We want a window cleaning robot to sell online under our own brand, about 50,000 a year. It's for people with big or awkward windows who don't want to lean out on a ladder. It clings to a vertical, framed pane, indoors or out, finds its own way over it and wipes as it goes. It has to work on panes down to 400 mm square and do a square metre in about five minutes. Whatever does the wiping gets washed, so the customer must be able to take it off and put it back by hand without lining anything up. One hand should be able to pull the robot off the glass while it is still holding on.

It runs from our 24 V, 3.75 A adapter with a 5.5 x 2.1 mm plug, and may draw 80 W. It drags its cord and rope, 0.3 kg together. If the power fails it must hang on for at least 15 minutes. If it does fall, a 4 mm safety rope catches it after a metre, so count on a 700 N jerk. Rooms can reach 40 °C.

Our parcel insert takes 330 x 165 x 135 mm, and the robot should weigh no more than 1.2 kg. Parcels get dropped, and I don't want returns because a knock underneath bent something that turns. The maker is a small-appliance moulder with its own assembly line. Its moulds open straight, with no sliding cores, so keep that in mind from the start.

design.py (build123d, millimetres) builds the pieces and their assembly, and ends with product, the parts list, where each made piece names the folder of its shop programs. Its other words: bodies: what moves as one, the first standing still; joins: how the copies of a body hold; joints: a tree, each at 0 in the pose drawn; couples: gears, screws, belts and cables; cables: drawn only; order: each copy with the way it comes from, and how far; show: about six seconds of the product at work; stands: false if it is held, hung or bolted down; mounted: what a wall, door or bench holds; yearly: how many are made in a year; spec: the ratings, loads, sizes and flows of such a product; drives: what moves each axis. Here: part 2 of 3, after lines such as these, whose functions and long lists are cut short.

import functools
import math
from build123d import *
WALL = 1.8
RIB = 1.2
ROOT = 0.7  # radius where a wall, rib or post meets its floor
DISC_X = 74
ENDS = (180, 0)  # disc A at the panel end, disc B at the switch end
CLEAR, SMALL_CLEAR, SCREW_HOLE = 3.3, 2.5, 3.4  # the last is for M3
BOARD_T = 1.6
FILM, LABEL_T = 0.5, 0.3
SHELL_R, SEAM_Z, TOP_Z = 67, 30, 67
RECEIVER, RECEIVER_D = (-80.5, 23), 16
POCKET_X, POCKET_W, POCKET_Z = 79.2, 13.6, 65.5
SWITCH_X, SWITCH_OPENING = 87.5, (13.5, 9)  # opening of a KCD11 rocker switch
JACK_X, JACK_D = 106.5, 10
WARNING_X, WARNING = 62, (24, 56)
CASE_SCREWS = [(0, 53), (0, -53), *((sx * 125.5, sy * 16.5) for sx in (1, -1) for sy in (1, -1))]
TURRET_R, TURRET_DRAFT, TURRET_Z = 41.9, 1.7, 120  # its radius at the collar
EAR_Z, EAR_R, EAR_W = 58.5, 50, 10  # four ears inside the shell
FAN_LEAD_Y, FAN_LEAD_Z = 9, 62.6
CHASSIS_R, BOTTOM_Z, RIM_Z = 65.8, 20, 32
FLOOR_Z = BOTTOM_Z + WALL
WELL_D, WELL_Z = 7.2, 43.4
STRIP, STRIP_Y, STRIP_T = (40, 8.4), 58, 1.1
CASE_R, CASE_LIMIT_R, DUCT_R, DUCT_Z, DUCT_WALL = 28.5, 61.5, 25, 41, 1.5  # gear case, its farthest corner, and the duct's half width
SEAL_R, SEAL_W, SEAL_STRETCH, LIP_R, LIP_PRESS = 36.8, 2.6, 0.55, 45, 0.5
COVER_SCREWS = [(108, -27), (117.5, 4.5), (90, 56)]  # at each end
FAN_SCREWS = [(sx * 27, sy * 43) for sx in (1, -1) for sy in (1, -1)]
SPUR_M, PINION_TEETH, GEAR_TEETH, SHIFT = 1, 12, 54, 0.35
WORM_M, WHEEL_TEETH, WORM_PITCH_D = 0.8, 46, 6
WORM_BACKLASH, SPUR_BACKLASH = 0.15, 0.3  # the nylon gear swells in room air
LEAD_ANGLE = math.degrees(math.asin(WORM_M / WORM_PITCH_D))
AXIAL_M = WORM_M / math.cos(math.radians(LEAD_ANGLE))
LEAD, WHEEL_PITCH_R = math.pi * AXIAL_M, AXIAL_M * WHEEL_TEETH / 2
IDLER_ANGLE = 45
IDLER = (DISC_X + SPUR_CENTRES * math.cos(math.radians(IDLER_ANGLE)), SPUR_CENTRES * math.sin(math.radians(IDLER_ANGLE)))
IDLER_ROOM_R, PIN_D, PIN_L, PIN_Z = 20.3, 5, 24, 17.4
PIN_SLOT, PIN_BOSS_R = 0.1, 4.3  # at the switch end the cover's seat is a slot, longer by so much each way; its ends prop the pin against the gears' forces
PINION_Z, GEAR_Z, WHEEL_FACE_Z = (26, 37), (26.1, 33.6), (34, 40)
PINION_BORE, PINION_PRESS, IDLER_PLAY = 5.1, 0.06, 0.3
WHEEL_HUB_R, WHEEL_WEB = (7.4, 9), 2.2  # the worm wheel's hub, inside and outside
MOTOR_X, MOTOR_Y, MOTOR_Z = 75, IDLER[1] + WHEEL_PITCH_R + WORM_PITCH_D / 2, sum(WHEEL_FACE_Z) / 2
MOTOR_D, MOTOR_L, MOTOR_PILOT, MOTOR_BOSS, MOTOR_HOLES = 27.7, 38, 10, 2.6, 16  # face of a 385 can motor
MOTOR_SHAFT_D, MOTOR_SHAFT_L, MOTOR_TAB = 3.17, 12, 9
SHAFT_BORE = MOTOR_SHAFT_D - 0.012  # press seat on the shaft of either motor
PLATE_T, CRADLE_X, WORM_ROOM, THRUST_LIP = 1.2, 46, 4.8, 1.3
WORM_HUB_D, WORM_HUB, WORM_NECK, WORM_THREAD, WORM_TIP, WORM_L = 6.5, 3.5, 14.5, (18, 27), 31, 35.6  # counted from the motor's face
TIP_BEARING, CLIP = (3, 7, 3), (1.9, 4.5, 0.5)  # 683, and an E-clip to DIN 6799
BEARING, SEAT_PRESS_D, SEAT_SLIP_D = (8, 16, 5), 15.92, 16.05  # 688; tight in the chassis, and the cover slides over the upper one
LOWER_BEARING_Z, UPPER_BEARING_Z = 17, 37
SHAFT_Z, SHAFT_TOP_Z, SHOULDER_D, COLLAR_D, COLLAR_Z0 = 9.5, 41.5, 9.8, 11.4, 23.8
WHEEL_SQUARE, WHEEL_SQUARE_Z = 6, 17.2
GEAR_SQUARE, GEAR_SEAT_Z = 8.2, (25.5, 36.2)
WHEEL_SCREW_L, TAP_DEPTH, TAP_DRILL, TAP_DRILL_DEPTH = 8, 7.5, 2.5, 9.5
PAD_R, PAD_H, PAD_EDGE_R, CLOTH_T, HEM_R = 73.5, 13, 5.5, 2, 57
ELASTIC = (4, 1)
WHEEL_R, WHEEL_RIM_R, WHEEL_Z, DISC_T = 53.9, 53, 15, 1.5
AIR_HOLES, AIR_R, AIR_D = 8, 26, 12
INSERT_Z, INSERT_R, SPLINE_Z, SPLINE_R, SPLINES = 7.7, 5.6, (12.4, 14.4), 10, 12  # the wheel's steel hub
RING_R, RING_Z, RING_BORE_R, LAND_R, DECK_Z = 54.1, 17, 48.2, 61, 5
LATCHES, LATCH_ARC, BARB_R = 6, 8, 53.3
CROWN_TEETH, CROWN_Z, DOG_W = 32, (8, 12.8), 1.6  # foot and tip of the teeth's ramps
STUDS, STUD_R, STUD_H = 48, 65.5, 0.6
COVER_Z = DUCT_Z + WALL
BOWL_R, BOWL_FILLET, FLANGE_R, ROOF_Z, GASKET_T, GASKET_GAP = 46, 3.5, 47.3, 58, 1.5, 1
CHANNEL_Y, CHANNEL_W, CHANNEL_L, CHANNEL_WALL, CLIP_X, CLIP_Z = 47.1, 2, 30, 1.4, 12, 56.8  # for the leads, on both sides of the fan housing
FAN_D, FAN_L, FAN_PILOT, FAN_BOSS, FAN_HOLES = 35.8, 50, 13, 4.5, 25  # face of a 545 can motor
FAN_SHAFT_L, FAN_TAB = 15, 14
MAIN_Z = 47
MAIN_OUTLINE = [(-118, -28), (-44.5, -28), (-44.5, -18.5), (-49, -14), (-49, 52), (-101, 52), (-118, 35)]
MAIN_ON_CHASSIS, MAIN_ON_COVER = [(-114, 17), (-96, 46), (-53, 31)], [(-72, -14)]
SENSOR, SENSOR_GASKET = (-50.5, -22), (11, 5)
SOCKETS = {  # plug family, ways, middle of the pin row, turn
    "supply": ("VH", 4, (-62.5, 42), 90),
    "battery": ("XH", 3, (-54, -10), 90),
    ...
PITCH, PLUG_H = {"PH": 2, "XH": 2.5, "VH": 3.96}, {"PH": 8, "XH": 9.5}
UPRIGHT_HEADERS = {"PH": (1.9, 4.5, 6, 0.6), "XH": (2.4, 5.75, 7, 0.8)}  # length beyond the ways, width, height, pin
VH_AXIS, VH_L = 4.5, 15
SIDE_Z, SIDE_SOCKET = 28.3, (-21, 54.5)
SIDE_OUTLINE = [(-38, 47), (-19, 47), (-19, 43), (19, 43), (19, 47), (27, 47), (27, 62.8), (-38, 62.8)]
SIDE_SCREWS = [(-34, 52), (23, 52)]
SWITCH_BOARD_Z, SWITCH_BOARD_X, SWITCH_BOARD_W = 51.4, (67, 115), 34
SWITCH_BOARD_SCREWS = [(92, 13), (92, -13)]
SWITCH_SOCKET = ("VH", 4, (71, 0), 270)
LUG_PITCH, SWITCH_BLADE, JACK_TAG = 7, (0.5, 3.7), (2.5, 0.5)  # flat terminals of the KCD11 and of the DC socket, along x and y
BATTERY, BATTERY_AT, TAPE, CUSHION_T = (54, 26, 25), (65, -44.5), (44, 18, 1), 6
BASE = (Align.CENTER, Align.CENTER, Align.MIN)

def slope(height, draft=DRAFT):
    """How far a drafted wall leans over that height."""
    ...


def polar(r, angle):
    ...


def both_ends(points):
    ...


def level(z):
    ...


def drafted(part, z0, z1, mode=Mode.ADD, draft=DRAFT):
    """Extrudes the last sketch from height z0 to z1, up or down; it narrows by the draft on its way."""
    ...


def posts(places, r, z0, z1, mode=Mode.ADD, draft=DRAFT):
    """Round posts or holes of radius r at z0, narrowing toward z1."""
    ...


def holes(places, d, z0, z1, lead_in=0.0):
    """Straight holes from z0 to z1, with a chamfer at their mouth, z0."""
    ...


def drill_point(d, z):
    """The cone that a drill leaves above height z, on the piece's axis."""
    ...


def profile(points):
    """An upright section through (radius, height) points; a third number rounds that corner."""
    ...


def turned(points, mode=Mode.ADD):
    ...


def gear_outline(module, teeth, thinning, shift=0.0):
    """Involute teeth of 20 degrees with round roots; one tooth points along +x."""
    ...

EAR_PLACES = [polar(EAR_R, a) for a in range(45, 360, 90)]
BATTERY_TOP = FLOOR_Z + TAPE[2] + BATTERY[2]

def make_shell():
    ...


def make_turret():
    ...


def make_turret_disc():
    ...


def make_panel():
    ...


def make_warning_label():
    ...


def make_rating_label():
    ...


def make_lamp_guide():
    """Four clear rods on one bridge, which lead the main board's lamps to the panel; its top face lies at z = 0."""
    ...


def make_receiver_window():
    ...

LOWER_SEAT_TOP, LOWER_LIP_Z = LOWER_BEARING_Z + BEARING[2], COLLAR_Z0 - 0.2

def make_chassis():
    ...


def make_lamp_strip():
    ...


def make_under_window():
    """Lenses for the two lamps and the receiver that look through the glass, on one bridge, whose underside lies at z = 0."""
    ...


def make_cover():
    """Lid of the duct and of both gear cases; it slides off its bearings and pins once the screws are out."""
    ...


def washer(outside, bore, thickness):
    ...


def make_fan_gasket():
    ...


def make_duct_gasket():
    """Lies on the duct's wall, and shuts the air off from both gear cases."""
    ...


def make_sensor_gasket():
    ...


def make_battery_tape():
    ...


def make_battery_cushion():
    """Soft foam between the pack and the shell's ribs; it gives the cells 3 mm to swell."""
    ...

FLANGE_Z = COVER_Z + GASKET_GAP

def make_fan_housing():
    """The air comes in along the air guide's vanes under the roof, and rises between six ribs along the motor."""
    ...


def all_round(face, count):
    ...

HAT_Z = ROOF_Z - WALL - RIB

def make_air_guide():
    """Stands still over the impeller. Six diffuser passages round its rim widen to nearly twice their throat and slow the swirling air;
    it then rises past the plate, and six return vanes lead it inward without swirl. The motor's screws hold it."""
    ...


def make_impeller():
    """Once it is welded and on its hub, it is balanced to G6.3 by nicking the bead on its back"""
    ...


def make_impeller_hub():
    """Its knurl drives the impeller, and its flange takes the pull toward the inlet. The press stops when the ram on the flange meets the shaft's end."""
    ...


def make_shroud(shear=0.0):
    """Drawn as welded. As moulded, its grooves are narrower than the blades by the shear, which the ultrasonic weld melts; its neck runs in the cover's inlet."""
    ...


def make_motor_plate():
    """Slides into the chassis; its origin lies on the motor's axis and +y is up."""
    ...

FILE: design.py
WORM_R, WORM_ROOT_R = WORM_PITCH_D / 2 + WORM_M, WORM_PITCH_D / 2 - 1.25 * WORM_M
WORM_GROOVE = LEAD / 2 + WORM_BACKLASH / 3 - 2.5 * WORM_M * math.tan(math.radians(20))  # width at the root
WORM_BORE_END, NECK_R, TIP_R = MOTOR_SHAFT_L + 1, WORM_ROOT_R - 0.05, TIP_BEARING[0] / 2
CLIP_GROOVE = (WORM_TIP + TIP_BEARING[2], WORM_TIP + TIP_BEARING[2] + CLIP[2] + 0.05)
WORM_PROFILE = [(WORM_HUB_D / 2 - 0.3, WORM_HUB), (WORM_HUB_D / 2, WORM_HUB + 0.3), (WORM_HUB_D / 2, WORM_NECK), (NECK_R, WORM_NECK), (NECK_R, WORM_THREAD[0]), (WORM_R, WORM_THREAD[0]),
                (WORM_R, WORM_THREAD[1] - 1), (WORM_R - 1, WORM_THREAD[1]), (NECK_R, WORM_THREAD[1]), (NECK_R, WORM_TIP), (TIP_R, WORM_TIP), (TIP_R, WORM_L - 0.3), (TIP_R - 0.3, WORM_L)]
WORM_MESH = IDLER[0] - MOTOR_X  # here the groove faces +x


def make_worm():
    """One start, right-handed; z counts from the motor's face. A shoulder and an E-clip hold the tip bearing between them."""
    depth = WORM_R + 0.2 - WORM_ROOT_R
    flare = slope(depth, 20)
    section = profile([(WORM_ROOT_R, -WORM_GROOVE / 2), (WORM_ROOT_R + depth, -WORM_GROOVE / 2 - flare), (WORM_ROOT_R + depth, WORM_GROOVE / 2 + flare), (WORM_ROOT_R, WORM_GROOVE / 2)])
    turn = Solid.sweep(section, Edge.make_helix(LEAD, LEAD, WORM_PITCH_D / 2), is_frenet=True)
    with BuildPart() as worm:
        turned([(0, WORM_HUB), *WORM_PROFILE, (0, WORM_L)])
        for k in range(-5, 5, 2):
            add(turn.rotate(Axis.Z, 180).moved(Pos(0, 0, WORM_MESH + k * LEAD / 2)), mode=Mode.SUBTRACT, clean=False)
        turned([(CLIP[0] / 2, CLIP_GROOVE[0]), (TIP_R + 1, CLIP_GROOVE[0]), (TIP_R + 1, CLIP_GROOVE[1]), (CLIP[0] / 2, CLIP_GROOVE[1])], Mode.SUBTRACT)
        holes([(0, 0)], SHAFT_BORE, WORM_HUB, WORM_BORE_END, 0.3)
        drill_point(SHAFT_BORE, WORM_BORE_END)
    return worm.part


def pinion_outline(thinner=0.0):
    """One tooth points at the output gear."""
    return Rot(0, 0, IDLER_ANGLE + 90) * gear_outline(SPUR_M, PINION_TEETH, SPUR_BACKLASH / 3 + thinner, SHIFT)


def make_pinion():
    """Sintered bronze, filled with oil, so that it is its own bearing on the idler's pin; its teeth go on into the worm wheel as a spline."""
    with BuildPart() as pinion:
        extrude(Pos(0, 0, PINION_Z[0]) * pinion_outline(), PINION_Z[1] - PINION_Z[0], dir=(0, 0, 1))
        holes([(0, 0)], PINION_BORE, *PINION_Z, 0.4)
    return pinion.part


def make_worm_wheel(toothed=True):
    """Helical wheel, pressed onto the pinion's teeth up to a shoulder. One of its teeth points along +x, at the worm."""
    (z0, z1), (hub_inside, hub_r), rim_r = WHEEL_FACE_Z, WHEEL_HUB_R, WHEEL_PITCH_R - 3
    twist = math.degrees(slope(z1 - z0, LEAD_ANGLE) / WHEEL_PITCH_R)
    teeth = Pos(0, 0, z0) * Rot(0, 0, -twist / 2) * gear_outline(AXIAL_M, WHEEL_TEETH, 2 * WORM_BACKLASH / 3)
    with BuildPart() as wheel:
        if toothed:
            add(Solid.extrude_linear_with_rotation(teeth, (0, 0, z0), (0, 0, z1 - z0), twist))
        else:
            posts([(0, 0)], WHEEL_PITCH_R + AXIAL_M + 0.03, z0, z1)
        turned([(hub_r + 0.1, z0 + WHEEL_WEB, 0.8), (rim_r - 0.1, z0 + WHEEL_WEB, 0.8), (rim_r, z1), (hub_r, z1)], Mode.SUBTRACT)
        turned([(0, PINION_Z[1] + RIB), (hub_inside - 0.1, PINION_Z[1] + RIB, 0.8), (hub_inside, z1), (0, z1)], Mode.SUBTRACT)
        extrude(Pos(0, 0, z0) * pinion_outline(PINION_PRESS), PINION_Z[1] - z0, dir=(0, 0, 1), mode=Mode.SUBTRACT)
        posts([(0, 0)], PIN_BOSS_R + 1.5, z0, z0 + 0.8, Mode.SUBTRACT, 45)
        holes([(0, 0)], 2 * (PIN_BOSS_R + 0.5), PINION_Z[1], z1)
    return wheel.part


def square_bore(flats, d):
    with BuildSketch() as bore:
        Rectangle(flats, flats)
        Circle(d / 2, mode=Mode.INTERSECT)
    return bore.face()


def make_output_gear():
    (z0, z1), middle = GEAR_Z, sum(GEAR_Z) / 2
    hub_r, rim_r, hub_top = 7.6, 23, GEAR_SEAT_Z[1]
    teeth = Pos(0, 0, z0) * Rot(0, 0, IDLER_ANGLE + 180 / GEAR_TEETH) * gear_outline(SPUR_M, GEAR_TEETH, 2 * SPUR_BACKLASH / 3, -SHIFT)
    with BuildPart() as gear:
        extrude(teeth, z1 - z0, dir=(0, 0, 1))
        posts([(0, 0)], rim_r, z1, middle + 1.2, Mode.SUBTRACT)
        posts([(0, 0)], rim_r, z0, middle - 1.2, Mode.SUBTRACT)
        posts([(0, 0)], hub_r, middle + 1.2, hub_top)
        posts([(0, 0)], hub_r, middle - 1.2, GEAR_SEAT_Z[0])
        holes([polar(15.5, a) for a in range(0, 360, 60)], 10, z0, z1)  # to save weight
        extrude(Pos(0, 0, GEAR_SEAT_Z[0]) * square_bore(GEAR_SQUARE - 0.08, COLLAR_D - 0.08), hub_top - GEAR_SEAT_Z[0], dir=(0, 0, 1), mode=Mode.SUBTRACT)
        posts([(0, 0)], GEAR_SQUARE / 2 + 0.4, GEAR_SEAT_Z[0], GEAR_SEAT_Z[0] + 0.6, Mode.SUBTRACT, 45)
    return gear.part


JOURNAL_R = BEARING[0] / 2
SHAFT_PROFILE = [(JOURNAL_R - 0.5, SHAFT_Z), (JOURNAL_R, SHAFT_Z + 0.5), (JOURNAL_R, LOWER_SEAT_TOP), (SHOULDER_D / 2, LOWER_SEAT_TOP), (SHOULDER_D / 2, COLLAR_Z0), (COLLAR_D / 2, COLLAR_Z0),
                 (COLLAR_D / 2, GEAR_SEAT_Z[1]), (SHOULDER_D / 2, UPPER_BEARING_Z), (JOURNAL_R, UPPER_BEARING_Z), (JOURNAL_R, SHAFT_TOP_Z - 0.5), (JOURNAL_R - 0.5, SHAFT_TOP_Z)]


def make_output_shaft():
    """Two journals for 688 bearings, a square for the gear, and a square with an M3 thread for the wheel's hub. Its collar lands on the chassis if the pad is pulled hard."""
    with BuildPart() as shaft:
        turned([(0, SHAFT_Z), *SHAFT_PROFILE, (0, SHAFT_TOP_Z)])
        for flats, z0, z1 in ((WHEEL_SQUARE, SHAFT_Z, WHEEL_SQUARE_Z), (GEAR_SQUARE, GEAR_SEAT_Z[0], UPPER_BEARING_Z)):
            with BuildSketch(level(z0)):
                Circle(COLLAR_D)
                Rectangle(flats, flats, mode=Mode.SUBTRACT)
            extrude(amount=z1 - z0, mode=Mode.SUBTRACT)
        holes([(0, 0)], 3, SHAFT_Z, SHAFT_Z + TAP_DEPTH, 0.3)
        holes([(0, 0)], TAP_DRILL, SHAFT_Z, SHAFT_Z + TAP_DRILL_DEPTH)
        drill_point(TAP_DRILL, SHAFT_Z + TAP_DRILL_DEPTH)
    return shaft.part


def make_lip_seal():
    """Stretched into the chassis' groove; the outside air presses its lip onto the wheel."""
    lip_z = WHEEL_Z - LIP_PRESS
    with BuildPart() as seal:
        turned([(SEAL_R, BOTTOM_Z), (SEAL_R + SEAL_W, BOTTOM_Z), (SEAL_R + SEAL_W, BOTTOM_Z - 2.2), (LIP_R, lip_z + 0.6), (LIP_R, lip_z), (LIP_R - 0.6, lip_z), (SEAL_R, BOTTOM_Z - 2.4)])
    return seal.part


# ---------------------------------------------------------------- Pad
def spline_outline():
    with BuildSketch() as outline:
        Circle(SPLINE_R)
        with PolarLocations(SPLINE_R + 0.1, SPLINES):
            Circle(1.5, mode=Mode.SUBTRACT)
        fillet(outline.vertices(), 0.4)
    return outline.face()


def hub_socket():
    return square_bore(WHEEL_SQUARE + 0.05, BEARING[0] + 0.1)


def make_wheel_hub(hollow=True):
    """The wheel is moulded round its toothed flange. The wheel screw draws it, steel on steel, against the lower bearing's inner ring."""
    top, floor = LOWER_BEARING_Z, SHAFT_Z - 0.2
    with BuildPart() as hub:
        turned([(0, INSERT_Z), (INSERT_R, INSERT_Z), (INSERT_R, top - 0.3), (INSERT_R - 0.2, top - 0.3), (INSERT_R - 0.5, top), (0, top)])
        extrude(Pos(0, 0, SPLINE_Z[0]) * spline_outline(), SPLINE_Z[1] - SPLINE_Z[0], dir=(0, 0, 1))
        if hollow:
            extrude(Pos(0, 0, floor) * hub_socket(), top - floor, dir=(0, 0, 1), mode=Mode.SUBTRACT)
            posts([(0, 0)], WHEEL_SQUARE / 2 + 0.4, top, top - 0.4, Mode.SUBTRACT, 45)
            holes([(0, 0)], SCREW_HOLE, INSERT_Z, floor)
    return hub.part


BEAD_Z = WHEEL_Z - 0.8  # the wheel's widest line


def make_wheel():
    """Its rim bears on the cloth ring's deck and closes the suction chamber. The rim passes the latches freely, and only the bead at its top spreads them.
    Each spoke ends in a pointed dog, which drives the ring's crown.."""
    under, rim_inside, boss_r = WHEEL_Z - DISC_T, WHEEL_RIM_R - WALL, SPLINE_R + 1.5
    with BuildPart() as wheel:
        turned([(0, SPLINE_Z[0] - DISC_T), (boss_r, SPLINE_Z[0] - DISC_T), (boss_r + 0.1, under), (rim_inside, under), (rim_inside + 0.1, DECK_Z), (WHEEL_RIM_R - 0.4, DECK_Z),
                (WHEEL_RIM_R - 0.1, DECK_Z + 0.5), (WHEEL_RIM_R, BEAD_Z - 1.6), (WHEEL_R, BEAD_Z), (WHEEL_R, WHEEL_Z - 0.3), (WHEEL_R - 0.3, WHEEL_Z),
                (boss_r + 0.1, WHEEL_Z, ROOT), (boss_r, SPLINE_Z[1] + DISC_T), (0, SPLINE_Z[1] + DISC_T)])
        with BuildSketch():
            with PolarLocations(INSERT_R + 2, AIR_HOLES):
                Rectangle(rim_inside - INSERT_R - 1.5, RIB, align=(Align.MIN, Align.CENTER))
        drafted(wheel, under, INSERT_Z)
        tip = DECK_Z + 0.3
        dog = Rot(0, 0, 90) * profile([(0, tip), (DOG_W / 2, tip + 0.9), (DOG_W / 2 + 0.08, under), (-DOG_W / 2 - 0.08, under), (-DOG_W / 2, tip + 0.9)])
        add(all_round(Solid.extrude(Pos(RING_BORE_R - 1, 0) * dog, (rim_inside - RING_BORE_R + 1.5, 0, 0)), AIR_HOLES))
        fillet(wheel.faces().filter_by(Plane.XY).filter_by_position(Axis.Z, under - 0.01, under + 0.01).edges(), ROOT)
        holes([polar(AIR_R, (k + 0.5) * 360 / AIR_HOLES) for k in range(AIR_HOLES)], AIR_D, WHEEL_Z, under)
        add(make_wheel_hub(hollow=False), mode=Mode.SUBTRACT)
    return wheel.part


def round_latches(points, mode):
    """Sweeps a section over the arc of each latch."""
    section = profile(points)
    revolve([Rot(0, 0, k * 360 / LATCHES - LATCH_ARC / 2) * section for k in range(LATCHES)], Axis.Z, LATCH_ARC, mode=mode)


CATCH_Z = WHEEL_Z + 0.35
RING_EDGE_Z = PAD_H - PAD_EDGE_R  # the ring's widest line


def make_cloth_ring():
    """Carries the cloth. Only its outer land presses the cloth on the glass, so the suction acts under the whole raised deck, and studs on the land bite into the cloth's backing.
    It goes on at any angle: the crown's pointed teeth turn it into mesh with the wheel's dogs before the six latches touch the bead. Their sloping backs let a hand pull it off.."""
    outer, corner, deck_under, land_top = PAD_R - CLOTH_T, PAD_EDGE_R - CLOTH_T, DECK_Z - DISC_T, CLOTH_T + DISC_T
    crown_r, rim_top = RING_BORE_R + DOG_W, RING_EDGE_Z + 2
    with BuildPart() as ring:
        turned([(LAND_R, CLOTH_T), (outer - 0.05, CLOTH_T, corner), (outer, RING_EDGE_Z), (outer - 0.7, rim_top), (outer - 1.6, rim_top), (outer - 1.7, land_top, corner - DISC_T),
                (LAND_R + 0.6, land_top), (LAND_R - 0.9, DECK_Z), (RING_R + 1.55, DECK_Z), (RING_R + 1.41, RING_Z), (RING_R + 0.45, RING_Z), (RING_R + 0.05, RING_Z - 0.6), (RING_R - 0.08, DECK_Z),
                (crown_r + 0.09, DECK_Z), (crown_r, CROWN_Z[1]), (RING_BORE_R + 0.09, CROWN_Z[1]), (RING_BORE_R, deck_under), (LAND_R - 1.5, deck_under)])
        slot, mouth = DOG_W / 2 + 0.15, math.pi * crown_r / CROWN_TEETH + 0.05
        gap = Rot(0, 0, 90) * profile([(-slot, DECK_Z), (slot, DECK_Z), (slot + 0.03, CROWN_Z[0]), (mouth, CROWN_Z[1]), (-mouth, CROWN_Z[1]), (-slot - 0.03, CROWN_Z[0])])
        add(all_round(Solid.extrude(Pos(RING_BORE_R - 1, 0) * gap, (DOG_W + 1.5, 0, 0)), CROWN_TEETH), mode=Mode.SUBTRACT)
        with BuildSketch():
            with PolarLocations(RING_R + 1, 2 * LATCHES, 90 / LATCHES):
                Rectangle(outer - RING_R - 2.3, RIB, align=(Align.MIN, Align.CENTER))
        drafted(ring, DECK_Z, rim_top - 0.2)
        with BuildSketch(level(land_top)):
            with PolarLocations(LAND_R - 1, 2 * LATCHES, 90 / LATCHES):
                Rectangle(outer - LAND_R - 0.4, RIB, align=(Align.MIN, Align.CENTER))
        extrude(amount=DECK_Z - land_top)
        round_latches([(BARB_R, CATCH_Z), (RING_R + 0.3, CATCH_Z - (RING_R + 0.3 - BARB_R)), (RING_R + 0.3, RING_Z - 0.1), (BARB_R, CATCH_Z + 0.2)], Mode.ADD)
        with BuildSketch():
            for side in (1, -1):
                with PolarLocations(RING_R + 0.8, LATCHES, side * (LATCH_ARC / 2 + 1.2)):
                    Rectangle(3, 2.2)
        drafted(ring, RING_Z, DECK_Z, Mode.SUBTRACT)
        posts([polar(STUD_R, k * 360 / STUDS) for k in range(STUDS)], 0.7, CLOTH_T, CLOTH_T - STUD_H, draft=30)
    return ring.part


def make_cloth():
    """Microfibre bonnet, with its pile lying flat; the elastic in its hem draws it over the ring."""
    lining, corner, top = PAD_R - CLOTH_T, PAD_EDGE_R - CLOTH_T, PAD_H - CLOTH_T
    with BuildPart() as cloth:
        turned([(0, 0), (PAD_R, 0, PAD_EDGE_R), (PAD_R, PAD_H, PAD_EDGE_R), (HEM_R, PAD_H), (HEM_R, top, CLOTH_T - 0.2), (lining, top, corner), (lining, CLOTH_T, corner), (0, CLOTH_T)])
    return cloth.part


def make_hem_elastic():
    """Sewn in under the hem; as fitted it is stretched by a third."""
    return washer(2 * (HEM_R + CLOTH_T + ELASTIC[0]), 2 * (HEM_R + CLOTH_T), ELASTIC[1])


# ---------------------------------------------------------------- Boards
def bare_board(outline, round_holes, slots=()):
    with BuildPart() as board:
        with BuildSketch() as shape:
            Polygon(*outline, align=None)
            fillet(shape.vertices(), 1)
        extrude(amount=BOARD_T)
        for places, d in round_holes:
            holes(places, d, 0, BOARD_T)
        for places, (along_x, along_y) in slots:
            with BuildSketch(), Locations(*places):
                SlotOverall(max(along_x, along_y), min(along_x, along_y), rotation=90 * (along_y > along_x))
            extrude(amount=BOARD_T, mode=Mode.SUBTRACT)
    return board.part


def pin_row(family, ways, at=(0, 0), turn=0):
    offsets = [polar((k - (ways - 1) / 2) * PITCH[family], turn) for k in range(ways)]
    return [(at[0] + dx, at[1] + dy) for dx, dy in offsets]


PIN_HOLE = {"PH": 0.75, "XH": 1, "VH": 1.7}
SIDE_NOTCH_D = WELL_D + 4.8
SWITCH_BOARD_OUTLINE = [(SWITCH_BOARD_X[i], s * SWITCH_BOARD_W / 2) for i, s in ((0, -1), (1, -1), (1, 1), (0, 1))]
SWITCH_LUGS = [(SWITCH_X + s * LUG_PITCH / 2, 0) for s in (-1, 1)]
JACK_LUGS = [(JACK_X, s * 2.5) for s in (-1, 1)]
SWITCH_SLOT, JACK_SLOT = ((x + 0.5, y + 0.5) for x, y in (SWITCH_BLADE, JACK_TAG))  # plated


def make_main_board():
    return bare_board(MAIN_OUTLINE, [(MAIN_ON_CHASSIS + MAIN_ON_COVER, 3.2), *((pin_row(*s), PIN_HOLE[s[0]]) for s in SOCKETS.values())])


def make_side_board():
    return bare_board(SIDE_OUTLINE, [(SIDE_SCREWS, SMALL_CLEAR), (CASE_SCREWS[:1], SIDE_NOTCH_D), (pin_row("XH", 5, SIDE_SOCKET), PIN_HOLE["XH"])])


def make_switch_board():
    return bare_board(SWITCH_BOARD_OUTLINE, [(SWITCH_BOARD_SCREWS, SMALL_CLEAR), (pin_row(*SWITCH_SOCKET), PIN_HOLE["VH"])], [(SWITCH_LUGS, SWITCH_SLOT), (JACK_LUGS, JACK_SLOT)])


# ---------------------------------------------------------------- Bought parts
def pan_screw(d, length, head_d, head_h, pointed):
    tip = (0.1 * d, 0.8 * d) if pointed else (0.38 * d, 0.12 * d)
    with BuildPart() as screw:
        turned([(0, -length), (tip[0], -length), (d / 2, tip[1] - length), (d / 2, 0), (head_d / 2, 0), (head_d / 2, 0.5 * head_h), (0.31 * head_d, head_h), (0, head_h)])
        with BuildSketch(level(head_h)):
            with PolarLocations(0, 2, angular_range=180):
                Rectangle(0.5 * head_d, 0.12 * head_d)
        extrude(amount=-0.55 * head_h, mode=Mode.SUBTRACT)
    return screw.part


def tapping_screw(d, length):
    return pan_screw(d, length, 1.9 * d, 0.83 * d, True)


def bearing_rings(bore, outside, width):
    race = bore + 0.32 * (outside - bore)
    return washer(race, bore, width), washer(outside, race + 0.06 * (outside - bore), width)


def make_idler_pin():
    with BuildPart() as pin:
        Cylinder(PIN_D / 2, PIN_L, align=BASE)
        chamfer(pin.edges().filter_by(GeomType.CIRCLE), 0.5)
    return pin.part


def make_clip():
    """E-clip, open toward +x."""
    groove, outside, thickness = CLIP
    with BuildPart() as clip:
        add(washer(outside, groove, thickness))
        Box(outside, 0.85 * groove, thickness, align=(Align.MIN, Align.CENTER, Align.MIN), mode=Mode.SUBTRACT)
    return clip.part


ARMATURE = 0.66  # of the can's diameter


def can_motor(d, length, pilot, boss, screws, screw_d, tab):
    """A brushed can motor: its face lies at z = 0, its shaft points along +z, and its two terminals stand on the y axis."""
    with BuildPart() as can:
        turned([(0, -length - boss), (pilot / 2, -length - boss), (pilot / 2, -length), (d / 2, -length, 0.6), (d / 2, 0, 1), (pilot / 2, 0), (pilot / 2, boss, 0.4), (0, boss)])
        with BuildSketch(level(-length)):
            with Locations((0, tab), (0, -tab)):
                Rectangle(0.5, 2.8)
        extrude(amount=-5)
        with BuildSketch(level(-length)):
            for start in (-35, 145):
                SlotArc(Edge.make_three_point_arc(*[polar(0.3 * d, start + a) for a in (0, 35, 70)]), 2)
        extrude(amount=1, mode=Mode.SUBTRACT)
        holes([(0, 0)], MOTOR_SHAFT_D + 0.1, boss, -length - boss)
        holes([(0, 0)], ARMATURE * d + 0.8, -5.5, 4.5 - length)
        holes(screws, screw_d, 0, -4.5)
    return can.part


DRIVE_MOTOR_HOLES, FAN_MOTOR_HOLES = both_ends([(0, MOTOR_HOLES / 2)]), both_ends([(FAN_HOLES / 2, 0)])


def make_drive_motor():
    return can_motor(MOTOR_D, MOTOR_L, MOTOR_PILOT, MOTOR_BOSS, DRIVE_MOTOR_HOLES, 2.5, MOTOR_TAB)


def make_fan_motor():
    return can_motor(FAN_D, FAN_L, FAN_PILOT, FAN_BOSS, FAN_MOTOR_HOLES, 3, FAN_TAB)


def motor_rotor(can_d, length, boss, front):
    with BuildPart() as rotor:
        posts([(0, 0)], MOTOR_SHAFT_D / 2, -length - boss - 0.5, front, draft=0)
        chamfer(rotor.edges().filter_by(GeomType.CIRCLE), 0.3)
        posts([(0, 0)], ARMATURE * can_d / 2, -6, 11 - length, draft=0)
        posts([(0, 0)], 0.13 * can_d, 11 - length, 5 - length, draft=0)
    return rotor.part


def lugs(places, section, z0):
    """Flat terminals, from height z0 down through the switch board."""
    with Locations(*[(x, y, z0) for x, y in places]):
        Box(*section, z0 - (SWITCH_BOARD_Z - POCKET_Z - 1.5), align=(Align.CENTER, Align.CENTER, Align.MAX))


def make_switch():
    """KCD11 rocker switch; the panel's face lies at z = 0."""
    length, width = (size - 0.2 for size in SWITCH_OPENING)
    with BuildPart() as switch:
        with BuildSketch():
            RectangleRounded(15, 10.5, 0.6)
        extrude(amount=1.6)
        with BuildSketch(level(1.6)):
            Rectangle(11.4, 7.4)
        extrude(amount=-0.8, mode=Mode.SUBTRACT)
        with BuildSketch(Plane.XZ):
            Polygon((-5.3, 0.8), (5.3, 0.8), (5.3, 3.8), (0, 2.2), (-5.3, 1.8), align=None)
        extrude(amount=3.3, both=True)
        Box(length, width, 9.5, align=(Align.CENTER, Align.CENTER, Align.MAX))
        with BuildSketch(Plane.XZ):
            Polygon((-length / 2, -7), (length / 2, -7), (length / 2 + 0.5, -WALL), (-length / 2 - 0.5, -WALL), align=None)
        extrude(amount=2, both=True)
        lugs([(x - SWITCH_X, y) for x, y in SWITCH_LUGS], SWITCH_BLADE, -9.5)
    return switch.part


def make_jack():
    """Panel socket for a 5.5 x 2.1 barrel plug; the panel's face lies at z = 0."""
    with BuildPart() as jack:
        turned([(0, -10.5), (4.2, -10.5), (4.2, -9), (JACK_D / 2, -9), (JACK_D / 2, 0), (6.3, 0), (6.3, 2, 0.6), (3.3, 2), (2.85, 1.5), (2.85, -7.5), (1, -7.5), (1, 0.5, 0.6), (0, 0.5)])
        lugs([(x - JACK_X, y) for x, y in JACK_LUGS], JACK_TAG, -10.5)
    return jack.part


def make_jack_nut():
    with BuildPart() as nut:
        with BuildSketch():
            RegularPolygon(8, 6, major_radius=False)
            Circle(JACK_D / 2, mode=Mode.SUBTRACT)
        extrude(amount=5)
    return nut.part


def make_battery():
    with BuildPart() as pack:
        Box(*BATTERY, align=BASE)
        fillet(pack.edges(), 3)
    return pack.part


def upright_socket(family, ways):
    """JST PH or XH header, with the two key slots in its wall; the board's top face lies at z = 0."""
    span, (beyond, width, height, pin) = ways * PITCH[family], UPRIGHT_HEADERS[family]
    with BuildPart() as socket:
        with Locations((0, -0.5)):
            Box(span + beyond, width, height, align=BASE)
        with BuildSketch(level(2)):
            with Locations((0, -0.5)):
                Rectangle(span + beyond - 1.5, width - 1.55)
            with Locations((0, width / 2 - 0.9)), GridLocations(span - 1.5, 0, 2, 1):
                Rectangle(1.2, 2)
        extrude(amount=height - 2, mode=Mode.SUBTRACT)
        posts(pin_row(family, ways), pin / 2, -3.2, height - 0.5, draft=0)
    return socket.part


def upright_plug(family, ways):
    span, (beyond, width, height, pin) = ways * PITCH[family], UPRIGHT_HEADERS[family]
    with BuildPart() as plug:
        with BuildSketch(level(2)):
            with Locations((0, -0.5)):
                Rectangle(span + beyond - 1.6, width - 1.65)
            with Locations((0, width / 2 - 1.2)), GridLocations(span - 1.5, 0, 2, 1):
                Rectangle(1, 1.2)
        extrude(amount=PLUG_H[family] - 2)
        with Locations((0, -0.5, PLUG_H[family] - 1)):
            Box(span + beyond - 0.1, width - 1.65, 1, align=BASE)
        holes(pin_row(family, ways), pin - 0.02, 2, height)
    return plug.part


def vh_pins(d, length, mode):
    with BuildSketch(Plane.XZ.offset(1.5)) as pins:
        with Locations(*[(x, VH_AXIS) for x, _ in pin_row("VH", 4)]):
            Circle(d / 2)
    extrude(pins.sketch, length, mode=mode)


def make_supply_socket():
    """JST VH header, side entry toward -y, with its locking ramp on top."""
    with BuildPart() as socket:
        Box(4 * PITCH["VH"], 4, 8.5, align=BASE)
        with Locations((0, -2, 7.5)):
            Box(2 * PITCH["VH"], 6, 1, align=(Align.CENTER, Align.MAX, Align.MIN))
        vh_pins(1.3, 8, Mode.ADD)
        posts(pin_row("VH", 4), 0.7, 0, -3.5, draft=0)
    return socket.part


def make_supply_plug():
    with BuildPart() as plug:
        with Locations((0, -2, 0.8)):
            Box(4 * PITCH["VH"], VH_L - 2, 6.6, align=(Align.CENTER, Align.MAX, Align.MIN))
        with Locations((0, -8.2, 7.4)):
            Box(2 * PITCH["VH"], 5, 1.6, align=(Align.CENTER, Align.MAX, Align.MIN))
        vh_pins(1.28, 8.5, Mode.SUBTRACT)
    return plug.part


# ---------------------------------------------------------------- Leads
def lead(corners, d, colour):
    """One wire of the body along straight runs, bent round each corner."""
    corners = [Vector(c) for c in corners]
    ways = [(b - a).normalized() for a, b in zip(corners, corners[1:])]
    through = [(corners[0], ways[0])]
    for corner, before, after in zip(corners[1:], ways, ways[1:]):
        run = 3.3 * d * math.tan(math.radians(before.get_angle(after)) / 2)
        through += [(corner - before * run, before), (corner + after * run, after)]
    through.append((corners[-1], ways[-1]))
    through = [p for p, last in zip(through, [None, *through]) if not last or (p[0] - last[0]).length > 0.3]
    return {"d": d, "finish": f"{colour} plastic", "through": [["body", list(at), list(way)] for at, way in through]}


def harness(course, d, colours):
    """Wires side by side. Each row of the course is a corner of their middle line, and the step from one wire to the next there."""
    return [lead([Vector(at) + Vector(step) * (k - (len(colours) - 1) / 2) for at, step in course], d, colour) for k, colour in enumerate(colours)]

def leads():
    board_top = MAIN_Z + BOARD_T
    plug_top, motor_plug_top, pitch, wide = board_top + PLUG_H["XH"], board_top + PLUG_H["PH"], PITCH["XH"], PITCH["VH"]
    at = {name: socket[2] for name, socket in SOCKETS.items()}
    (x, y), switch_x, switch_z = at["supply"], SWITCH_SOCKET[2][0] - VH_L, SWITCH_BOARD_Z + BOARD_T + VH_AXIS
    # The supply lead stands on edge in its channel. Its service loop lies flat under the switch board, and lets the shell be lifted off and laid beside the chassis.
    stacked, loop_z = (0, 0, -1.8), 47
    wires = harness([((x + VH_L, y, board_top + VH_AXIS), (0, wide, 0)), ((-39, y, board_top + VH_AXIS), (0, wide, 0)), ((-24, CHANNEL_Y, 50.7), (0, 0.3, -1.8)), ((-16, CHANNEL_Y, 50.3), stacked),
                     ((16, CHANNEL_Y, 50.3), stacked), ((24, 45.5, 52), stacked), ((37, 32, 52), (0.5, 0.5, -1.8)), ((48, 17, 50), (0.7, 1.2, -1.3)), ((62, 17, loop_z + 1), (0, 1.8, 0)),
                     ((104, 17, loop_z), (1.8, 1.8, 0)), ((104, -6, loop_z), (1.8, -1.8, 0)), ((76, -6, loop_z + 1), (0, -1.8, 0)), ((61, 0, loop_z - 0.8), (0, -wide, 0)),
                     ((switch_x - 5.7, 0, loop_z - 0.8), (0, -wide, 0)), ((switch_x - 5.7, 0, switch_z), (0, -wide, 0)), ((switch_x, 0, switch_z), (0, -wide, 0))],
                    1.7, ["orange", "white", "red", "black"])
    wires += harness([((*at["battery"], plug_top), (0, pitch, 0)), ((*at["battery"], 64), (0, pitch, 0)), ((-47, -24, 60), (1, 1, -1)), ((-36, -34, 53), (0, 0, -1.6)),
                      ((-17, -CHANNEL_Y, 53), (0, 0, -1.6)), ((22, -CHANNEL_Y, 53), (-0.7, 0, -1.7)), ((33.5, -52, 42), (-1, 0, -1.6)),
                      ((BATTERY_AT[0] - BATTERY[0] / 2, -52, 42), (0, 0, -1.6))], 1.3, ["red", "yellow", "black"])
    wires += harness([((*at["side"], plug_top), (pitch, 0, 0)), ((*at["side"], 62), (pitch, 0, 0)), ((at["side"][0], SIDE_SOCKET[1], 62), (pitch, 0, 0)),
                      ((at["side"][0], SIDE_SOCKET[1], 45.8), (pitch, 0, 1.2)), ((*SIDE_SOCKET, 45.8), (pitch, 0, 1.2)),
                      ((*SIDE_SOCKET, SIDE_Z + BOARD_T + PLUG_H["XH"]), (pitch, 0, 0))], 1, ["white"] * 5)
    tab_x, tab_z = MOTOR_X - MOTOR_L - 3.5, ROOF_Z + FAN_L + 3.5
    for side, colour in ((1, "red"), (-1, "black")):
        x, y, forked = at["fan"][0], at["fan"][1] + side * pitch / 2, FAN_LEAD_Y + side * 0.76
        wires.append(lead([(x, y, plug_top), (x, y, FAN_LEAD_Z + 0.6), (-45, forked, FAN_LEAD_Z), (-31, forked, FAN_LEAD_Z), (-31, forked, 80), (-23, side * FAN_TAB, tab_z), (-0.25, side * FAN_TAB, tab_z)], 1.5, colour))
        tab = MOTOR_Z + side * MOTOR_TAB
        x, y = at["motor A"][0] + side * PITCH["PH"] / 2, at["motor A"][1]
        wires.append(lead([(x, y, motor_plug_top), (x, y, 63.3), (x + 4, -50 + side, 56.5), (-tab_x - side, -54, 56.4 - 1.1 * side), (-tab_x - side, -54, tab), (-tab_x - side, -MOTOR_Y - 0.25, tab)], 1.2, colour))
        # Motor B's leads lie on top of the supply lead, under the channel's barbs
        x, y = at["motor B"][0] + side * PITCH["PH"] / 2, at["motor B"][1]
        z = CLIP_Z - 1.5 + 0.65 * side
        wires.append(lead([(x, y, motor_plug_top), (x, y, 62.2), (x + 6, 53.5 - 0.7 * side, 62.2), (-42, 53, z), (-20, CHANNEL_Y, z), (20, CHANNEL_Y, z), (tab_x + side, 54, z - 2), (tab_x + side, 54 - 3 * (side > 0), tab),
                           (tab_x + side, MOTOR_Y + 0.25, tab)], 1.2, colour))
    return wires


# ---------------------------------------------------------------- Assembly
def at_ends(place):
    return [Rot(0, 0, end) * place for end in ENDS]


def on_motors(x=0.0, turn=0):
    """On each drive motor's axis, so far from its face; +z points along the shaft and +y up."""
    return at_ends(Plane((MOTOR_X + x, MOTOR_Y, MOTOR_Z), (0, 1, 0), (1, 0, 0)).location * Rot(0, 0, turn))


def socket_place(name):
    _, _, at, turn = SOCKETS[name]
    return Pos(*at, MAIN_Z + BOARD_T) * Rot(0, 0, turn)


if __name__ == "__main__":
    upward = Rot(180, 0, 0)
    discs = at_ends(Pos(DISC_X, 0, 0))
    fan_face = Pos(0, 0, ROOF_Z) * upward
    side_socket = Pos(*SIDE_SOCKET, SIDE_Z + BOARD_T)
    supply_ends = [socket_place("supply"), Pos(*SWITCH_SOCKET[2], SWITCH_BOARD_Z + BOARD_T) * Rot(0, 0, SWITCH_SOCKET[3])]
    motor_sockets, idlers = [socket_place(name) for name in ("motor A", "motor B")], at_ends(Pos(*IDLER) * Rot(0, 0, 90))
    cloth, ring, wheel, seal = make_cloth(), make_cloth_ring(), make_wheel(), make_lip_seal()
    shaft, gear, worm_wheel, worm, pin = make_output_shaft(), make_output_gear(), make_worm_wheel(), make_worm(), make_idler_pin()
    motor, rotor, plate = make_drive_motor(), motor_rotor(MOTOR_D, MOTOR_L, MOTOR_BOSS, MOTOR_SHAFT_L), make_motor_plate()
    hub, elastic, clip, pinion = make_wheel_hub(), make_hem_elastic(), make_clip(), make_pinion()
    supply_socket, supply_plug = make_supply_socket(), make_supply_plug()
    (inner, outer), (tip_inner, tip_outer) = bearing_rings(*BEARING), bearing_rings(*TIP_BEARING)
    seats = [disc * Pos(0, 0, z) for z in (LOWER_BEARING_Z, UPPER_BEARING_Z) for disc in discs]
    screw, long_screw, small_screw = tapping_screw(2.9, 9.5), tapping_screw(2.9, 13), tapping_screw(2.2, 6.5)
    wheel_screw, fan_screw, motor_screw = pan_screw(3, WHEEL_SCREW_L, 5.6, 2.4, False), pan_screw(3, 6, 5.6, 2.4, False), pan_screw(2.5, 4, 5, 2.1, False)
    sockets, plugs = {n: upright_socket("XH", n) for n in (2, 3, 5)}, {n: upright_plug("XH", n) for n in (2, 3, 5)}
    motor_socket, motor_plug = upright_socket("PH", 2), upright_plug("PH", 2)
    assembly = Compound(children=[
        Pos(0, 0, 0) * make_chassis(),  # Chassis-1
        Pos(0, 0, 0) * make_shell(),  # Shell-1
        Pos(0, 0, 0) * make_turret(),  # Turret-1
        Pos(0, 0, TURRET_Z - FILM) * make_turret_disc(),  # Turret disc-1
        Pos(0, 0, TOP_Z - FILM) * make_panel(),  # Indicator panel-1
        Pos(WARNING_X, 0, TOP_Z) * make_warning_label(),  # Warning label-1
        Pos(0, 0, BOTTOM_Z - LABEL_T) * make_rating_label(),  # Rating label-1
        Pos(0, 0, TOP_Z - WALL) * make_lamp_guide(),  # Lamp guide-1
        Pos(*RECEIVER, TOP_Z - WALL) * make_receiver_window(),  # Receiver window-1
        Pos(0, 0, BOTTOM_Z + 0.6 - STRIP_T) * make_lamp_strip(),  # Lamp strip-1
        Pos(0, 0, FLOOR_Z) * make_under_window(),  # Under window-1
        Pos(SWITCH_X, 0, POCKET_Z) * make_switch(),  # Rocker switch-1
        Pos(JACK_X, 0, POCKET_Z) * make_jack(),  # DC socket-1
        Pos(JACK_X, 0, POCKET_Z - WALL - 5) * make_jack_nut(),  # Socket nut-1
        Pos(0, 0, 0) * make_cover(),  # Duct cover-1
        Pos(0, 0, COVER_Z - (GASKET_T - GASKET_GAP) / 2) * make_fan_gasket(),  # Fan gasket-1
        Pos(0, 0, DUCT_Z - GASKET_T) * make_duct_gasket(),  # Duct gasket-1
        Pos(*SENSOR, MAIN_Z - GASKET_T) * make_sensor_gasket(),  # Sensor gasket-1
        Pos(0, 0, 0) * make_fan_housing(),  # Fan housing-1
        Pos(0, 0, 0) * make_air_guide(),  # Air guide-1
        fan_face * make_fan_motor(),  # Fan motor-1
        fan_face * motor_rotor(FAN_D, FAN_L, FAN_BOSS, FAN_SHAFT_L),  # Fan rotor-1
        Pos(0, 0, 0) * make_impeller_hub(),  # Impeller hub-1
        Pos(0, 0, 0) * make_impeller(),  # Impeller-1
        Pos(0, 0, 0) * make_shroud(),  # Impeller shroud-1
        *[place * motor for place in on_motors()],  # Drive motor
        *[place * rotor for place in on_motors()],  # Drive rotor
        *[place * plate for place in on_motors()],  # Motor plate
        *[place * worm for place in on_motors(turn=180)],  # Worm
        *[place * tip_inner for place in on_motors(WORM_TIP)],  # Worm bearing inner ring
        *[place * tip_outer for place in on_motors(WORM_TIP)],  # Worm bearing outer ring
        *[place * clip for place in on_motors(CLIP_GROOVE[0], 270)],  # Worm clip
        *[place * pin for place in at_ends(Pos(*IDLER, PIN_Z))],  # Idler pin
        *[place * worm_wheel for place in idlers],  # Worm wheel
        *[place * pinion for place in idlers],  # Pinion
        *[disc * gear for disc in discs],  # Output gear
        *[disc * shaft for disc in discs],  # Output shaft
        *[seat * inner for seat in seats],  # Shaft bearing inner ring
        *[seat * outer for seat in seats],  # Shaft bearing outer ring
        *[disc * seal for disc in discs],  # Lip seal
        *[disc * hub for disc in discs],  # Wheel hub
        *[disc * wheel for disc in discs],  # Wheel
        *[disc * ring for disc in discs],  # Cloth ring
        *[disc * cloth for disc in discs],  # Cloth
        *[disc * Pos(0, 0, PAD_H - CLOTH_T - ELASTIC[1]) * elastic for disc in discs],  # Hem elastic
        Pos(0, 0, MAIN_Z) * make_main_board(),  # Main board-1
        Pos(0, 0, SIDE_Z) * make_side_board(),  # Side board-1
        Pos(0, 0, SWITCH_BOARD_Z) * make_switch_board(),  # Switch board-1
        *[place * supply_socket for place in supply_ends],  # Supply header
        *[place * supply_plug for place in supply_ends],  # Supply plug
        *[place * motor_socket for place in motor_sockets],  # Motor header
        *[place * motor_plug for place in motor_sockets],  # Motor plug
        socket_place("fan") * sockets[2],  # Fan header-1
        socket_place("fan") * plugs[2],  # Fan plug-1
        socket_place("battery") * sockets[3],  # Battery header-1
        socket_place("battery") * plugs[3],  # Battery plug-1
        *[place * sockets[5] for place in (socket_place("side"), side_socket)],  # Signal header
        *[place * plugs[5] for place in (socket_place("side"), side_socket)],  # Signal plug
        Pos(*BATTERY_AT, FLOOR_Z) * make_battery_tape(),  # Battery tape-1
        Pos(*BATTERY_AT, FLOOR_Z + TAPE[2]) * make_battery(),  # Battery-1
        Pos(*BATTERY_AT, BATTERY_TOP) * make_battery_cushion(),  # Battery cushion-1
        *[Pos(*p, WELL_Z - WALL) * upward * screw for p in CASE_SCREWS],  # Case screw
        *[Pos(*p, COVER_Z) * screw for p in both_ends(COVER_SCREWS)],  # Cover screw
        *[Pos(*p, MAIN_Z + BOARD_T) * screw for p in MAIN_ON_CHASSIS + MAIN_ON_COVER],  # Main board screw
        *[Pos(*p, FLANGE_Z + WALL) * long_screw for p in FAN_SCREWS],  # Fan housing screw
        *[Pos(*p, EAR_Z) * upward * small_screw for p in EAR_PLACES],  # Turret screw
        *[Pos(*p, SIDE_Z + BOARD_T) * small_screw for p in SIDE_SCREWS],  # Side board screw
        *[Pos(*p, SWITCH_BOARD_Z) * upward * small_screw for p in SWITCH_BOARD_SCREWS],  # Switch board screw
        *[Pos(*p, HAT_Z) * upward * fan_screw for p in FAN_MOTOR_HOLES],  # Fan motor screw
        *[place * Pos(*p) * motor_screw for place in on_motors(PLATE_T) for p in DRIVE_MOTOR_HOLES],  # Drive motor screw
        *[disc * Pos(0, 0, INSERT_Z) * upward * wheel_screw for disc in discs],  # Wheel screw
    ])


# ---------------------------------------------------------------- Product
UP, DOWN = [0, 0, 1], [0, 0, -1]


def copies(name, *numbers):
    return [f"{name}-{n}" for n in numbers]


def several(name, count):
    return copies(name, *range(1, count + 1))


def put(names, way=None, travel=30):
    return {"put": names if isinstance(names, list) else [names], **({"from": way, "travel": travel} if way else {})}


def made(folder, material, finish):
    return {"folder": folder, "material": material, "finish": finish}


def tapped(places, d, pitch):
    return [{"male": False, "d": d, "pitch": pitch, "from": [x, y, 0], "to": [x, y, -4.5]} for x, y in places]


def plastic_part(name, grams):
    return {"bought": name, "material": "PA6", "finish": "white plastic", "grams": grams}


DRIVE_RPM, FAN_RPM = 6700, 22000
DRIVE_MOTOR = f"brushed DC motor RS-385 with 3.17 mm shaft, 24 V 14 W, {DRIVE_RPM} rpm at 15 mN m"
FAN_MOTOR = f"brushed DC motor RS-545 with ball bearing, 20 V 52 W, {FAN_RPM} rpm at 17 mN m"
RATIO, RATED, PEAK = WHEEL_TEETH * GEAR_TEETH / PINION_TEETH, 1.7, 2.5
DISCS = (("A", 1, -1), ("B", 2, 1))  # name, number of its copies, side along x

PIECES = {
    "Chassis": made("chassis", "ABS", "#2b2b2d plastic"),
    "Shell": made("shell", "ABS", "silver paint"),
    "Turret": made("turret", "ABS", "silver paint"),
    "Turret disc": made("turret_disc", "PET", "#f0f0f2 plastic"),
    "Indicator panel": made("panel", "PET", "#f0f0f2 plastic"),
    "Warning label": made("warning_label", "PET", "#eef2f8 plastic"),
    "Rating label": made("rating_label", "PET", "#f6f4f0 plastic"),
    "Lamp guide": made("lamp_guide", "PC", "clear"),
    "Receiver window": made("receiver_window", "PC", "#d2d2d8 plastic"),
    "Lamp strip": made("lamp_strip", "ABS", "#dcdfea plastic"),
    "Under window": made("under_window", "PC", "clear"),
    "Duct cover": made("cover", "ABS", "black plastic"),
    "Fan gasket": made("fan_gasket", "foam", "dark grey foam"),
    "Duct gasket": made("duct_gasket", "foam", "dark grey foam"),
    "Sensor gasket": made("sensor_gasket", "foam", "dark grey foam"),
    "Battery tape": made("battery_tape", "foam", "dark grey foam"),
    "Battery cushion": made("battery_cushion", "foam", "dark grey foam"),
    "Fan housing": made("fan_housing", "PA6-GF30", "black plastic"),
    "Air guide": made("air_guide", "PA6-GF30", "black plastic"),
    "Impeller hub": made("impeller_hub", "stainless steel 303", "stainless steel"),
    "Impeller": made("impeller", "PA6-GF30", "#d9d4c4 plastic"),
    "Impeller shroud": made("shroud", "PA6-GF30", "#d9d4c4 plastic"),
    "Motor plate": made("motor_plate", "galvanised steel DX51D", "zinc steel"),
    "Worm": made("worm", "free-cutting steel 11SMnPb30", "steel"),
    "Worm wheel": made("worm_wheel", "acetal (POM)", "white plastic"),
    "Pinion": made("pinion", "sintered bronze", "bronze"),
    "Output gear": made("output_gear", "PA6", "#e6dfc8 plastic"),
    "Output shaft": {**made("output_shaft", "stainless steel 303", "stainless steel"),
                     "threads": [{"male": False, "d": 3, "pitch": 0.5, "from": [0, 0, SHAFT_Z], "to": [0, 0, SHAFT_Z + TAP_DEPTH]}]},
    "Lip seal": made("lip_seal", "silicone", "dark grey rubber"),
    "Wheel hub": made("wheel_hub", "sintered stainless steel", "stainless steel"),
    "Wheel": made("wheel", "ABS", "black plastic"),
    "Cloth ring": made("cloth_ring", "PP", "black plastic"),
    "Cloth": made("cloth", "fabric", "#2f6cb8 fabric"),
    "Main board": made("main_board", "FR4", "green plastic"),
    "Side board": made("side_board", "FR4", "green plastic"),
    "Switch board": made("switch_board", "FR4", "green plastic"),
    "Fan motor": {"bought": FAN_MOTOR, "material": "steel", "finish": "zinc steel", "grams": 110, "threads": tapped(FAN_MOTOR_HOLES, 3, 0.5)},
    "Fan rotor": {"bought": FAN_MOTOR, "material": "steel", "finish": "steel", "grams": 50},
    "Drive motor": {"bought": DRIVE_MOTOR, "material": "steel", "finish": "zinc steel", "grams": 45, "threads": tapped(DRIVE_MOTOR_HOLES, 2.5, 0.45)},
    "Drive rotor": {"bought": DRIVE_MOTOR, "material": "steel", "finish": "steel", "grams": 20},
    "Hem elastic": {"bought": f"rubber swimwear elastic {ELASTIC[0]} x {ELASTIC[1]}, 280 long", "material": "rubber", "finish": "white rubber", "grams": 1},
    # The bearings are of the sealed kind, 2RS, which their names can't say
    "Shaft bearing inner ring": {"bought": "BEARING 688"},
    "Shaft bearing outer ring": {"bought": "BEARING 688"},
    "Worm bearing inner ring": {"bought": "BEARING 683"},
    "Worm bearing outer ring": {"bought": "BEARING 683"},
    "Worm clip": {"bought": f"DIN6799 {CLIP[0]}"},
    "Idler pin": {"bought": f"ISO2338 {PIN_D}x{PIN_L}"},
    "Rocker switch": {"bought": "rocker switch KCD11, 24 V 6 A", "material": "PA6", "finish": "black plastic", "grams": 2},
    "DC socket": {"bought": "DC panel socket 5.5 x 2.1, 24 V 5 A", "material": "PA6", "finish": "#333336 plastic", "grams": 3,
                  "threads": [{"male": True, "d": JACK_D, "pitch": 0.75, "from": [0, 0, 0], "to": [0, 0, -9]}]},
    "Socket nut": {"bought": "ISO4035 M10x0.75"},
    "Battery": {"bought": "lithium polymer battery 4S 14.8 V 600 mAh with balancing protection board and thermistor", "material": "PVC", "finish": "#1859c8 plastic", "grams": 60},
    "Supply header": plastic_part("JST VH header S4P-VH, 10 A", 1.5),
    "Supply plug": plastic_part("JST VH plug VHR-4N, 10 A", 1.5),
    "Motor header": plastic_part("JST PH header B2B-PH-K-S, 2 A", 0.2),
    "Motor plug": plastic_part("JST PH plug PHR-2, 2 A", 0.1),
    "Fan header": plastic_part("JST XH header B2B-XH-A, 3 A", 0.3),
    "Fan plug": plastic_part("JST XH plug XHP-2, 3 A", 0.2),
    "Battery header": plastic_part("JST XH header B3B-XH-A, 3 A", 0.4),
    "Battery plug": plastic_part("JST XH plug XHP-3, 3 A", 0.3),
    "Signal header": plastic_part("JST XH header B5B-XH-A, 3 A", 0.6),
    "Signal plug": plastic_part("JST XH plug XHP-5, 3 A", 0.5),
    **{name: {"bought": "TAPPING 2.9x9.5"} for name in ("Case screw", "Cover screw", "Main board screw")},
    "Fan housing screw": {"bought": "TAPPING 2.9x13"},
    **{name: {"bought": "TAPPING 2.2x6.5"} for name in ("Turret screw", "Side board screw", "Switch board screw")},
    # The machine screws come with a thread-locking patch, which their names can't say
    "Fan motor screw": {"bought": "ISO7045 M3x6"},
    "Drive motor screw": {"bought": "ISO7045 M2.5x4"},
    "Wheel screw": {"bought": f"ISO7045 M3x{WHEEL_SCREW_L}"},
}
COUNTS = {"Shaft bearing outer ring": 4, "Case screw": 6, "Cover screw": 6, "Main board screw": 4, "Fan housing screw": 4, "Turret screw": 4, "Drive motor screw": 4,
          **dict.fromkeys(("Drive motor", "Motor plate", "Motor header", "Motor plug", "Supply header", "Supply plug", "Worm bearing outer ring", "Idler pin", "Lip seal", "Signal header", "Signal plug", "Side board screw", "Switch board screw", "Fan motor screw"), 2)}

# Disc A is the foot that stands on the glass: the body swings about it, while disc B wipes.
MOVING = {"fan": ["Fan rotor-1", "Impeller hub-1", "Impeller-1", "Impeller shroud-1"]}
for disc, n, _ in DISCS:
    MOVING[f"disc {disc}"] = [f"{name}-{n}" for name in ("Cloth", "Hem elastic", "Cloth ring", "Wheel", "Wheel hub", "Wheel screw", "Output shaft", "Output gear")] + copies("Shaft bearing inner ring", n, n + 2)
    MOVING[f"idler {disc}"] = [f"Pinion-{n}", f"Worm wheel-{n}"]
    MOVING[f"worm {disc}"] = [f"{name}-{n}" for name in ("Drive rotor", "Worm", "Worm bearing inner ring", "Worm clip")]
TURNING = {copy.rpartition("-")[0] for body in MOVING.values() for copy in body}
BODY = [copy for name in PIECES if name not in TURNING for copy in several(name, COUNTS.get(name, 1))]

MAIN_HEADERS = ["Supply header-1", "Battery header-1", "Signal header-1", "Fan header-1", *several("Motor header", 2)]
HEADERS = {**dict.fromkeys(MAIN_HEADERS, "Main board-1"), "Signal header-2": "Side board-1", "Supply header-2": "Switch board-1"}


def bearing(kind, n):
    return [f"{kind} bearing inner ring-{n}", f"{kind} bearing outer ring-{n}"]


def drive_steps(disc, n, side):
    """Before the cover goes on, both meshes and the idler's pin get 2 g of PTFE grease for plastics; grease isn't drawn"""
    along = [side, 0, 0]
    return [
        {"group": f"shaft {disc}", "steps": [put(f"Output shaft-{n}"), put(f"Output gear-{n}", UP, 20), put(bearing("Shaft", n + 2), UP, 15)]},
        {"group": f"idler {disc}", "steps": [put(f"Pinion-{n}"), put(f"Worm wheel-{n}", UP, 10)]},
        {"group": f"drive {disc}", "steps": [put([f"Drive motor-{n}", f"Drive rotor-{n}"]), put(f"Motor plate-{n}", along, 20), put(copies("Drive motor screw", 2 * n - 1, 2 * n), along, 20),
                                             put(f"Worm-{n}", along, 20), put(bearing("Worm", n), along, 10), put(f"Worm clip-{n}", UP, 8),
                                             put(f"@idler {disc}", [0, -side, 0], 10)]},  # worm and wheel are lowered in mesh
        put(bearing("Shaft", n), DOWN), put(f"Idler pin-{n}", UP), put(f"@shaft {disc}", UP, 40), put(f"@drive {disc}", UP),
    ]


def pad_steps(disc, n, _):
    return [
        {"group": f"wheel {disc}", "steps": [put(f"Wheel hub-{n}"), put(f"Wheel-{n}", DOWN, 15)]},  # this happens in the mould
        put(f"Lip seal-{n}", DOWN, 15), put(f"@wheel {disc}", DOWN, 15), put(f"Wheel screw-{n}", DOWN, 15),
        {"group": f"cloth {disc}", "steps": [put(f"Cloth-{n}"), {"put": [f"Hem elastic-{n}"], "in_place": "threaded"}]},
        {"group": f"pad {disc}", "steps": [put(f"Cloth ring-{n}"), {"put": [f"@cloth {disc}"], "in_place": "opened"}]}, put(f"@pad {disc}", DOWN, 20),
    ]


product = {
    "name": "Twin-disc window cleaning robot",
    "yearly": 50000,
    "pieces": PIECES,
    "bodies": {"disc A": MOVING["disc A"], "body": BODY, **MOVING},
    "joins": [
        *([copy, "Shell-1", "glue"] for copy in ("Indicator panel-1", "Warning label-1", "Lamp guide-1", "Receiver window-1")),
        *([copy, "Chassis-1", "glue"] for copy in ("Rating label-1", "Lamp strip-1", "Under window-1", "Battery tape-1")),
        ["Turret disc-1", "Turret-1", "glue"], ["Battery-1", "Battery tape-1", "glue"], ["Battery cushion-1", "Battery-1", "glue"],
        ["Sensor gasket-1", "Duct cover-1", "glue"], ["Duct gasket-1", "Duct cover-1", "glue"],
        ["Rocker switch-1", "Shell-1", "snap"], ["Rocker switch-1", "Switch board-1", "solder"], ["DC socket-1", "Switch board-1", "solder"],
        *([header, board, "solder"] for header, board in HEADERS.items()),
        *([header.replace("header", "plug"), header, "press"] for header in HEADERS),  # sprung contacts and a friction lock hold the plugs, which pull out by hand
        ["Impeller shroud-1", "Impeller-1", "weld"], ["Impeller-1", "Impeller hub-1", "press"], ["Impeller hub-1", "Fan rotor-1", "press"],
        *(join for _, n, _ in DISCS for join in (
            [f"Worm-{n}", f"Drive rotor-{n}", "press"], [f"Worm clip-{n}", f"Worm-{n}", "snap"], [f"Worm wheel-{n}", f"Pinion-{n}", "press"],
            [f"Idler pin-{n}", "Chassis-1", "press"], [f"Lip seal-{n}", "Chassis-1", "press"], [f"Output gear-{n}", f"Output shaft-{n}", "press"],
            [f"Shaft bearing outer ring-{n}", "Chassis-1", "press"], [f"Shaft bearing inner ring-{n + 2}", f"Output shaft-{n}", "press"],
            [f"Wheel-{n}", f"Wheel hub-{n}", "overmould"], [f"Cloth ring-{n}", f"Wheel-{n}", "snap"], [f"Hem elastic-{n}", f"Cloth-{n}", "sew"])),
    ],
    "joints": [
        {"name": "disc A", "type": "hinge", "on": "disc A", "moves": "body", "at": [-DISC_X, 0, LOWER_BEARING_Z], "axis": DOWN},
        {"name": "disc B", "type": "hinge", "on": "body", "moves": "disc B", "at": [DISC_X, 0, LOWER_BEARING_Z], "axis": UP},
        {"name": "fan", "type": "hinge", "on": "body", "moves": "fan", "at": [0, 0, ROOF_Z], "axis": UP},
        *(joint for disc, _, side in DISCS for joint in (
            {"name": f"idler {disc}", "type": "hinge", "on": "body", "moves": f"idler {disc}", "at": [side * IDLER[0], side * IDLER[1], PINION_Z[1]], "axis": UP},
            {"name": f"worm {disc}", "type": "hinge", "on": "body", "moves": f"worm {disc}", "at": [side * MOTOR_X, side * MOTOR_Y, MOTOR_Z], "axis": [side, 0, 0]})),
    ],
    "couples": [couple for disc, n, _ in DISCS for couple in (
        {"follows": f"idler {disc}", "drive": f"disc {disc}", "ratio": -GEAR_TEETH / PINION_TEETH, "between": [f"Pinion-{n}", f"Output gear-{n}"]},
        {"follows": f"worm {disc}", "drive": f"idler {disc}", "ratio": WHEEL_TEETH, "between": [f"Worm-{n}", f"Worm wheel-{n}"]})],
    # Each disc: 15 mN m x 207 x 0.56 is 1.7 N m, and 6700 rpm / 207 is 32 rpm. The greased worm gives 0.61, and spur pair, pin and seal 0.92. The bridge's 0.85 A limit gives the peak.
    # A spinning pad asks 1.6 N m. The body's weight asks 0.8 N m of the standing disc, which the worm's friction and a small holding current hold.
    # Fan: 4.6 kPa on a circle of 129 mm press each pad on with 60 N. The standing pad alone grips with 24 N, and robot and cord weigh 14 N.
    # On the battery the discs stop, and at 2.6 kPa both pads grip with 27 N for 21 minutes.
    "drives": [
        *({"joint": f"disc {disc}", "by": [f"Drive motor-{n}", f"Drive rotor-{n}"], "rated": RATED, "peak": PEAK, "speed": DRIVE_RPM * 6 / RATIO} for disc, n, _ in DISCS),
        {"joint": "fan", "by": ["Fan motor-1", "Fan rotor-1"], "rated": 0.017, "peak": 0.02, "speed": FAN_RPM * 6},
    ],
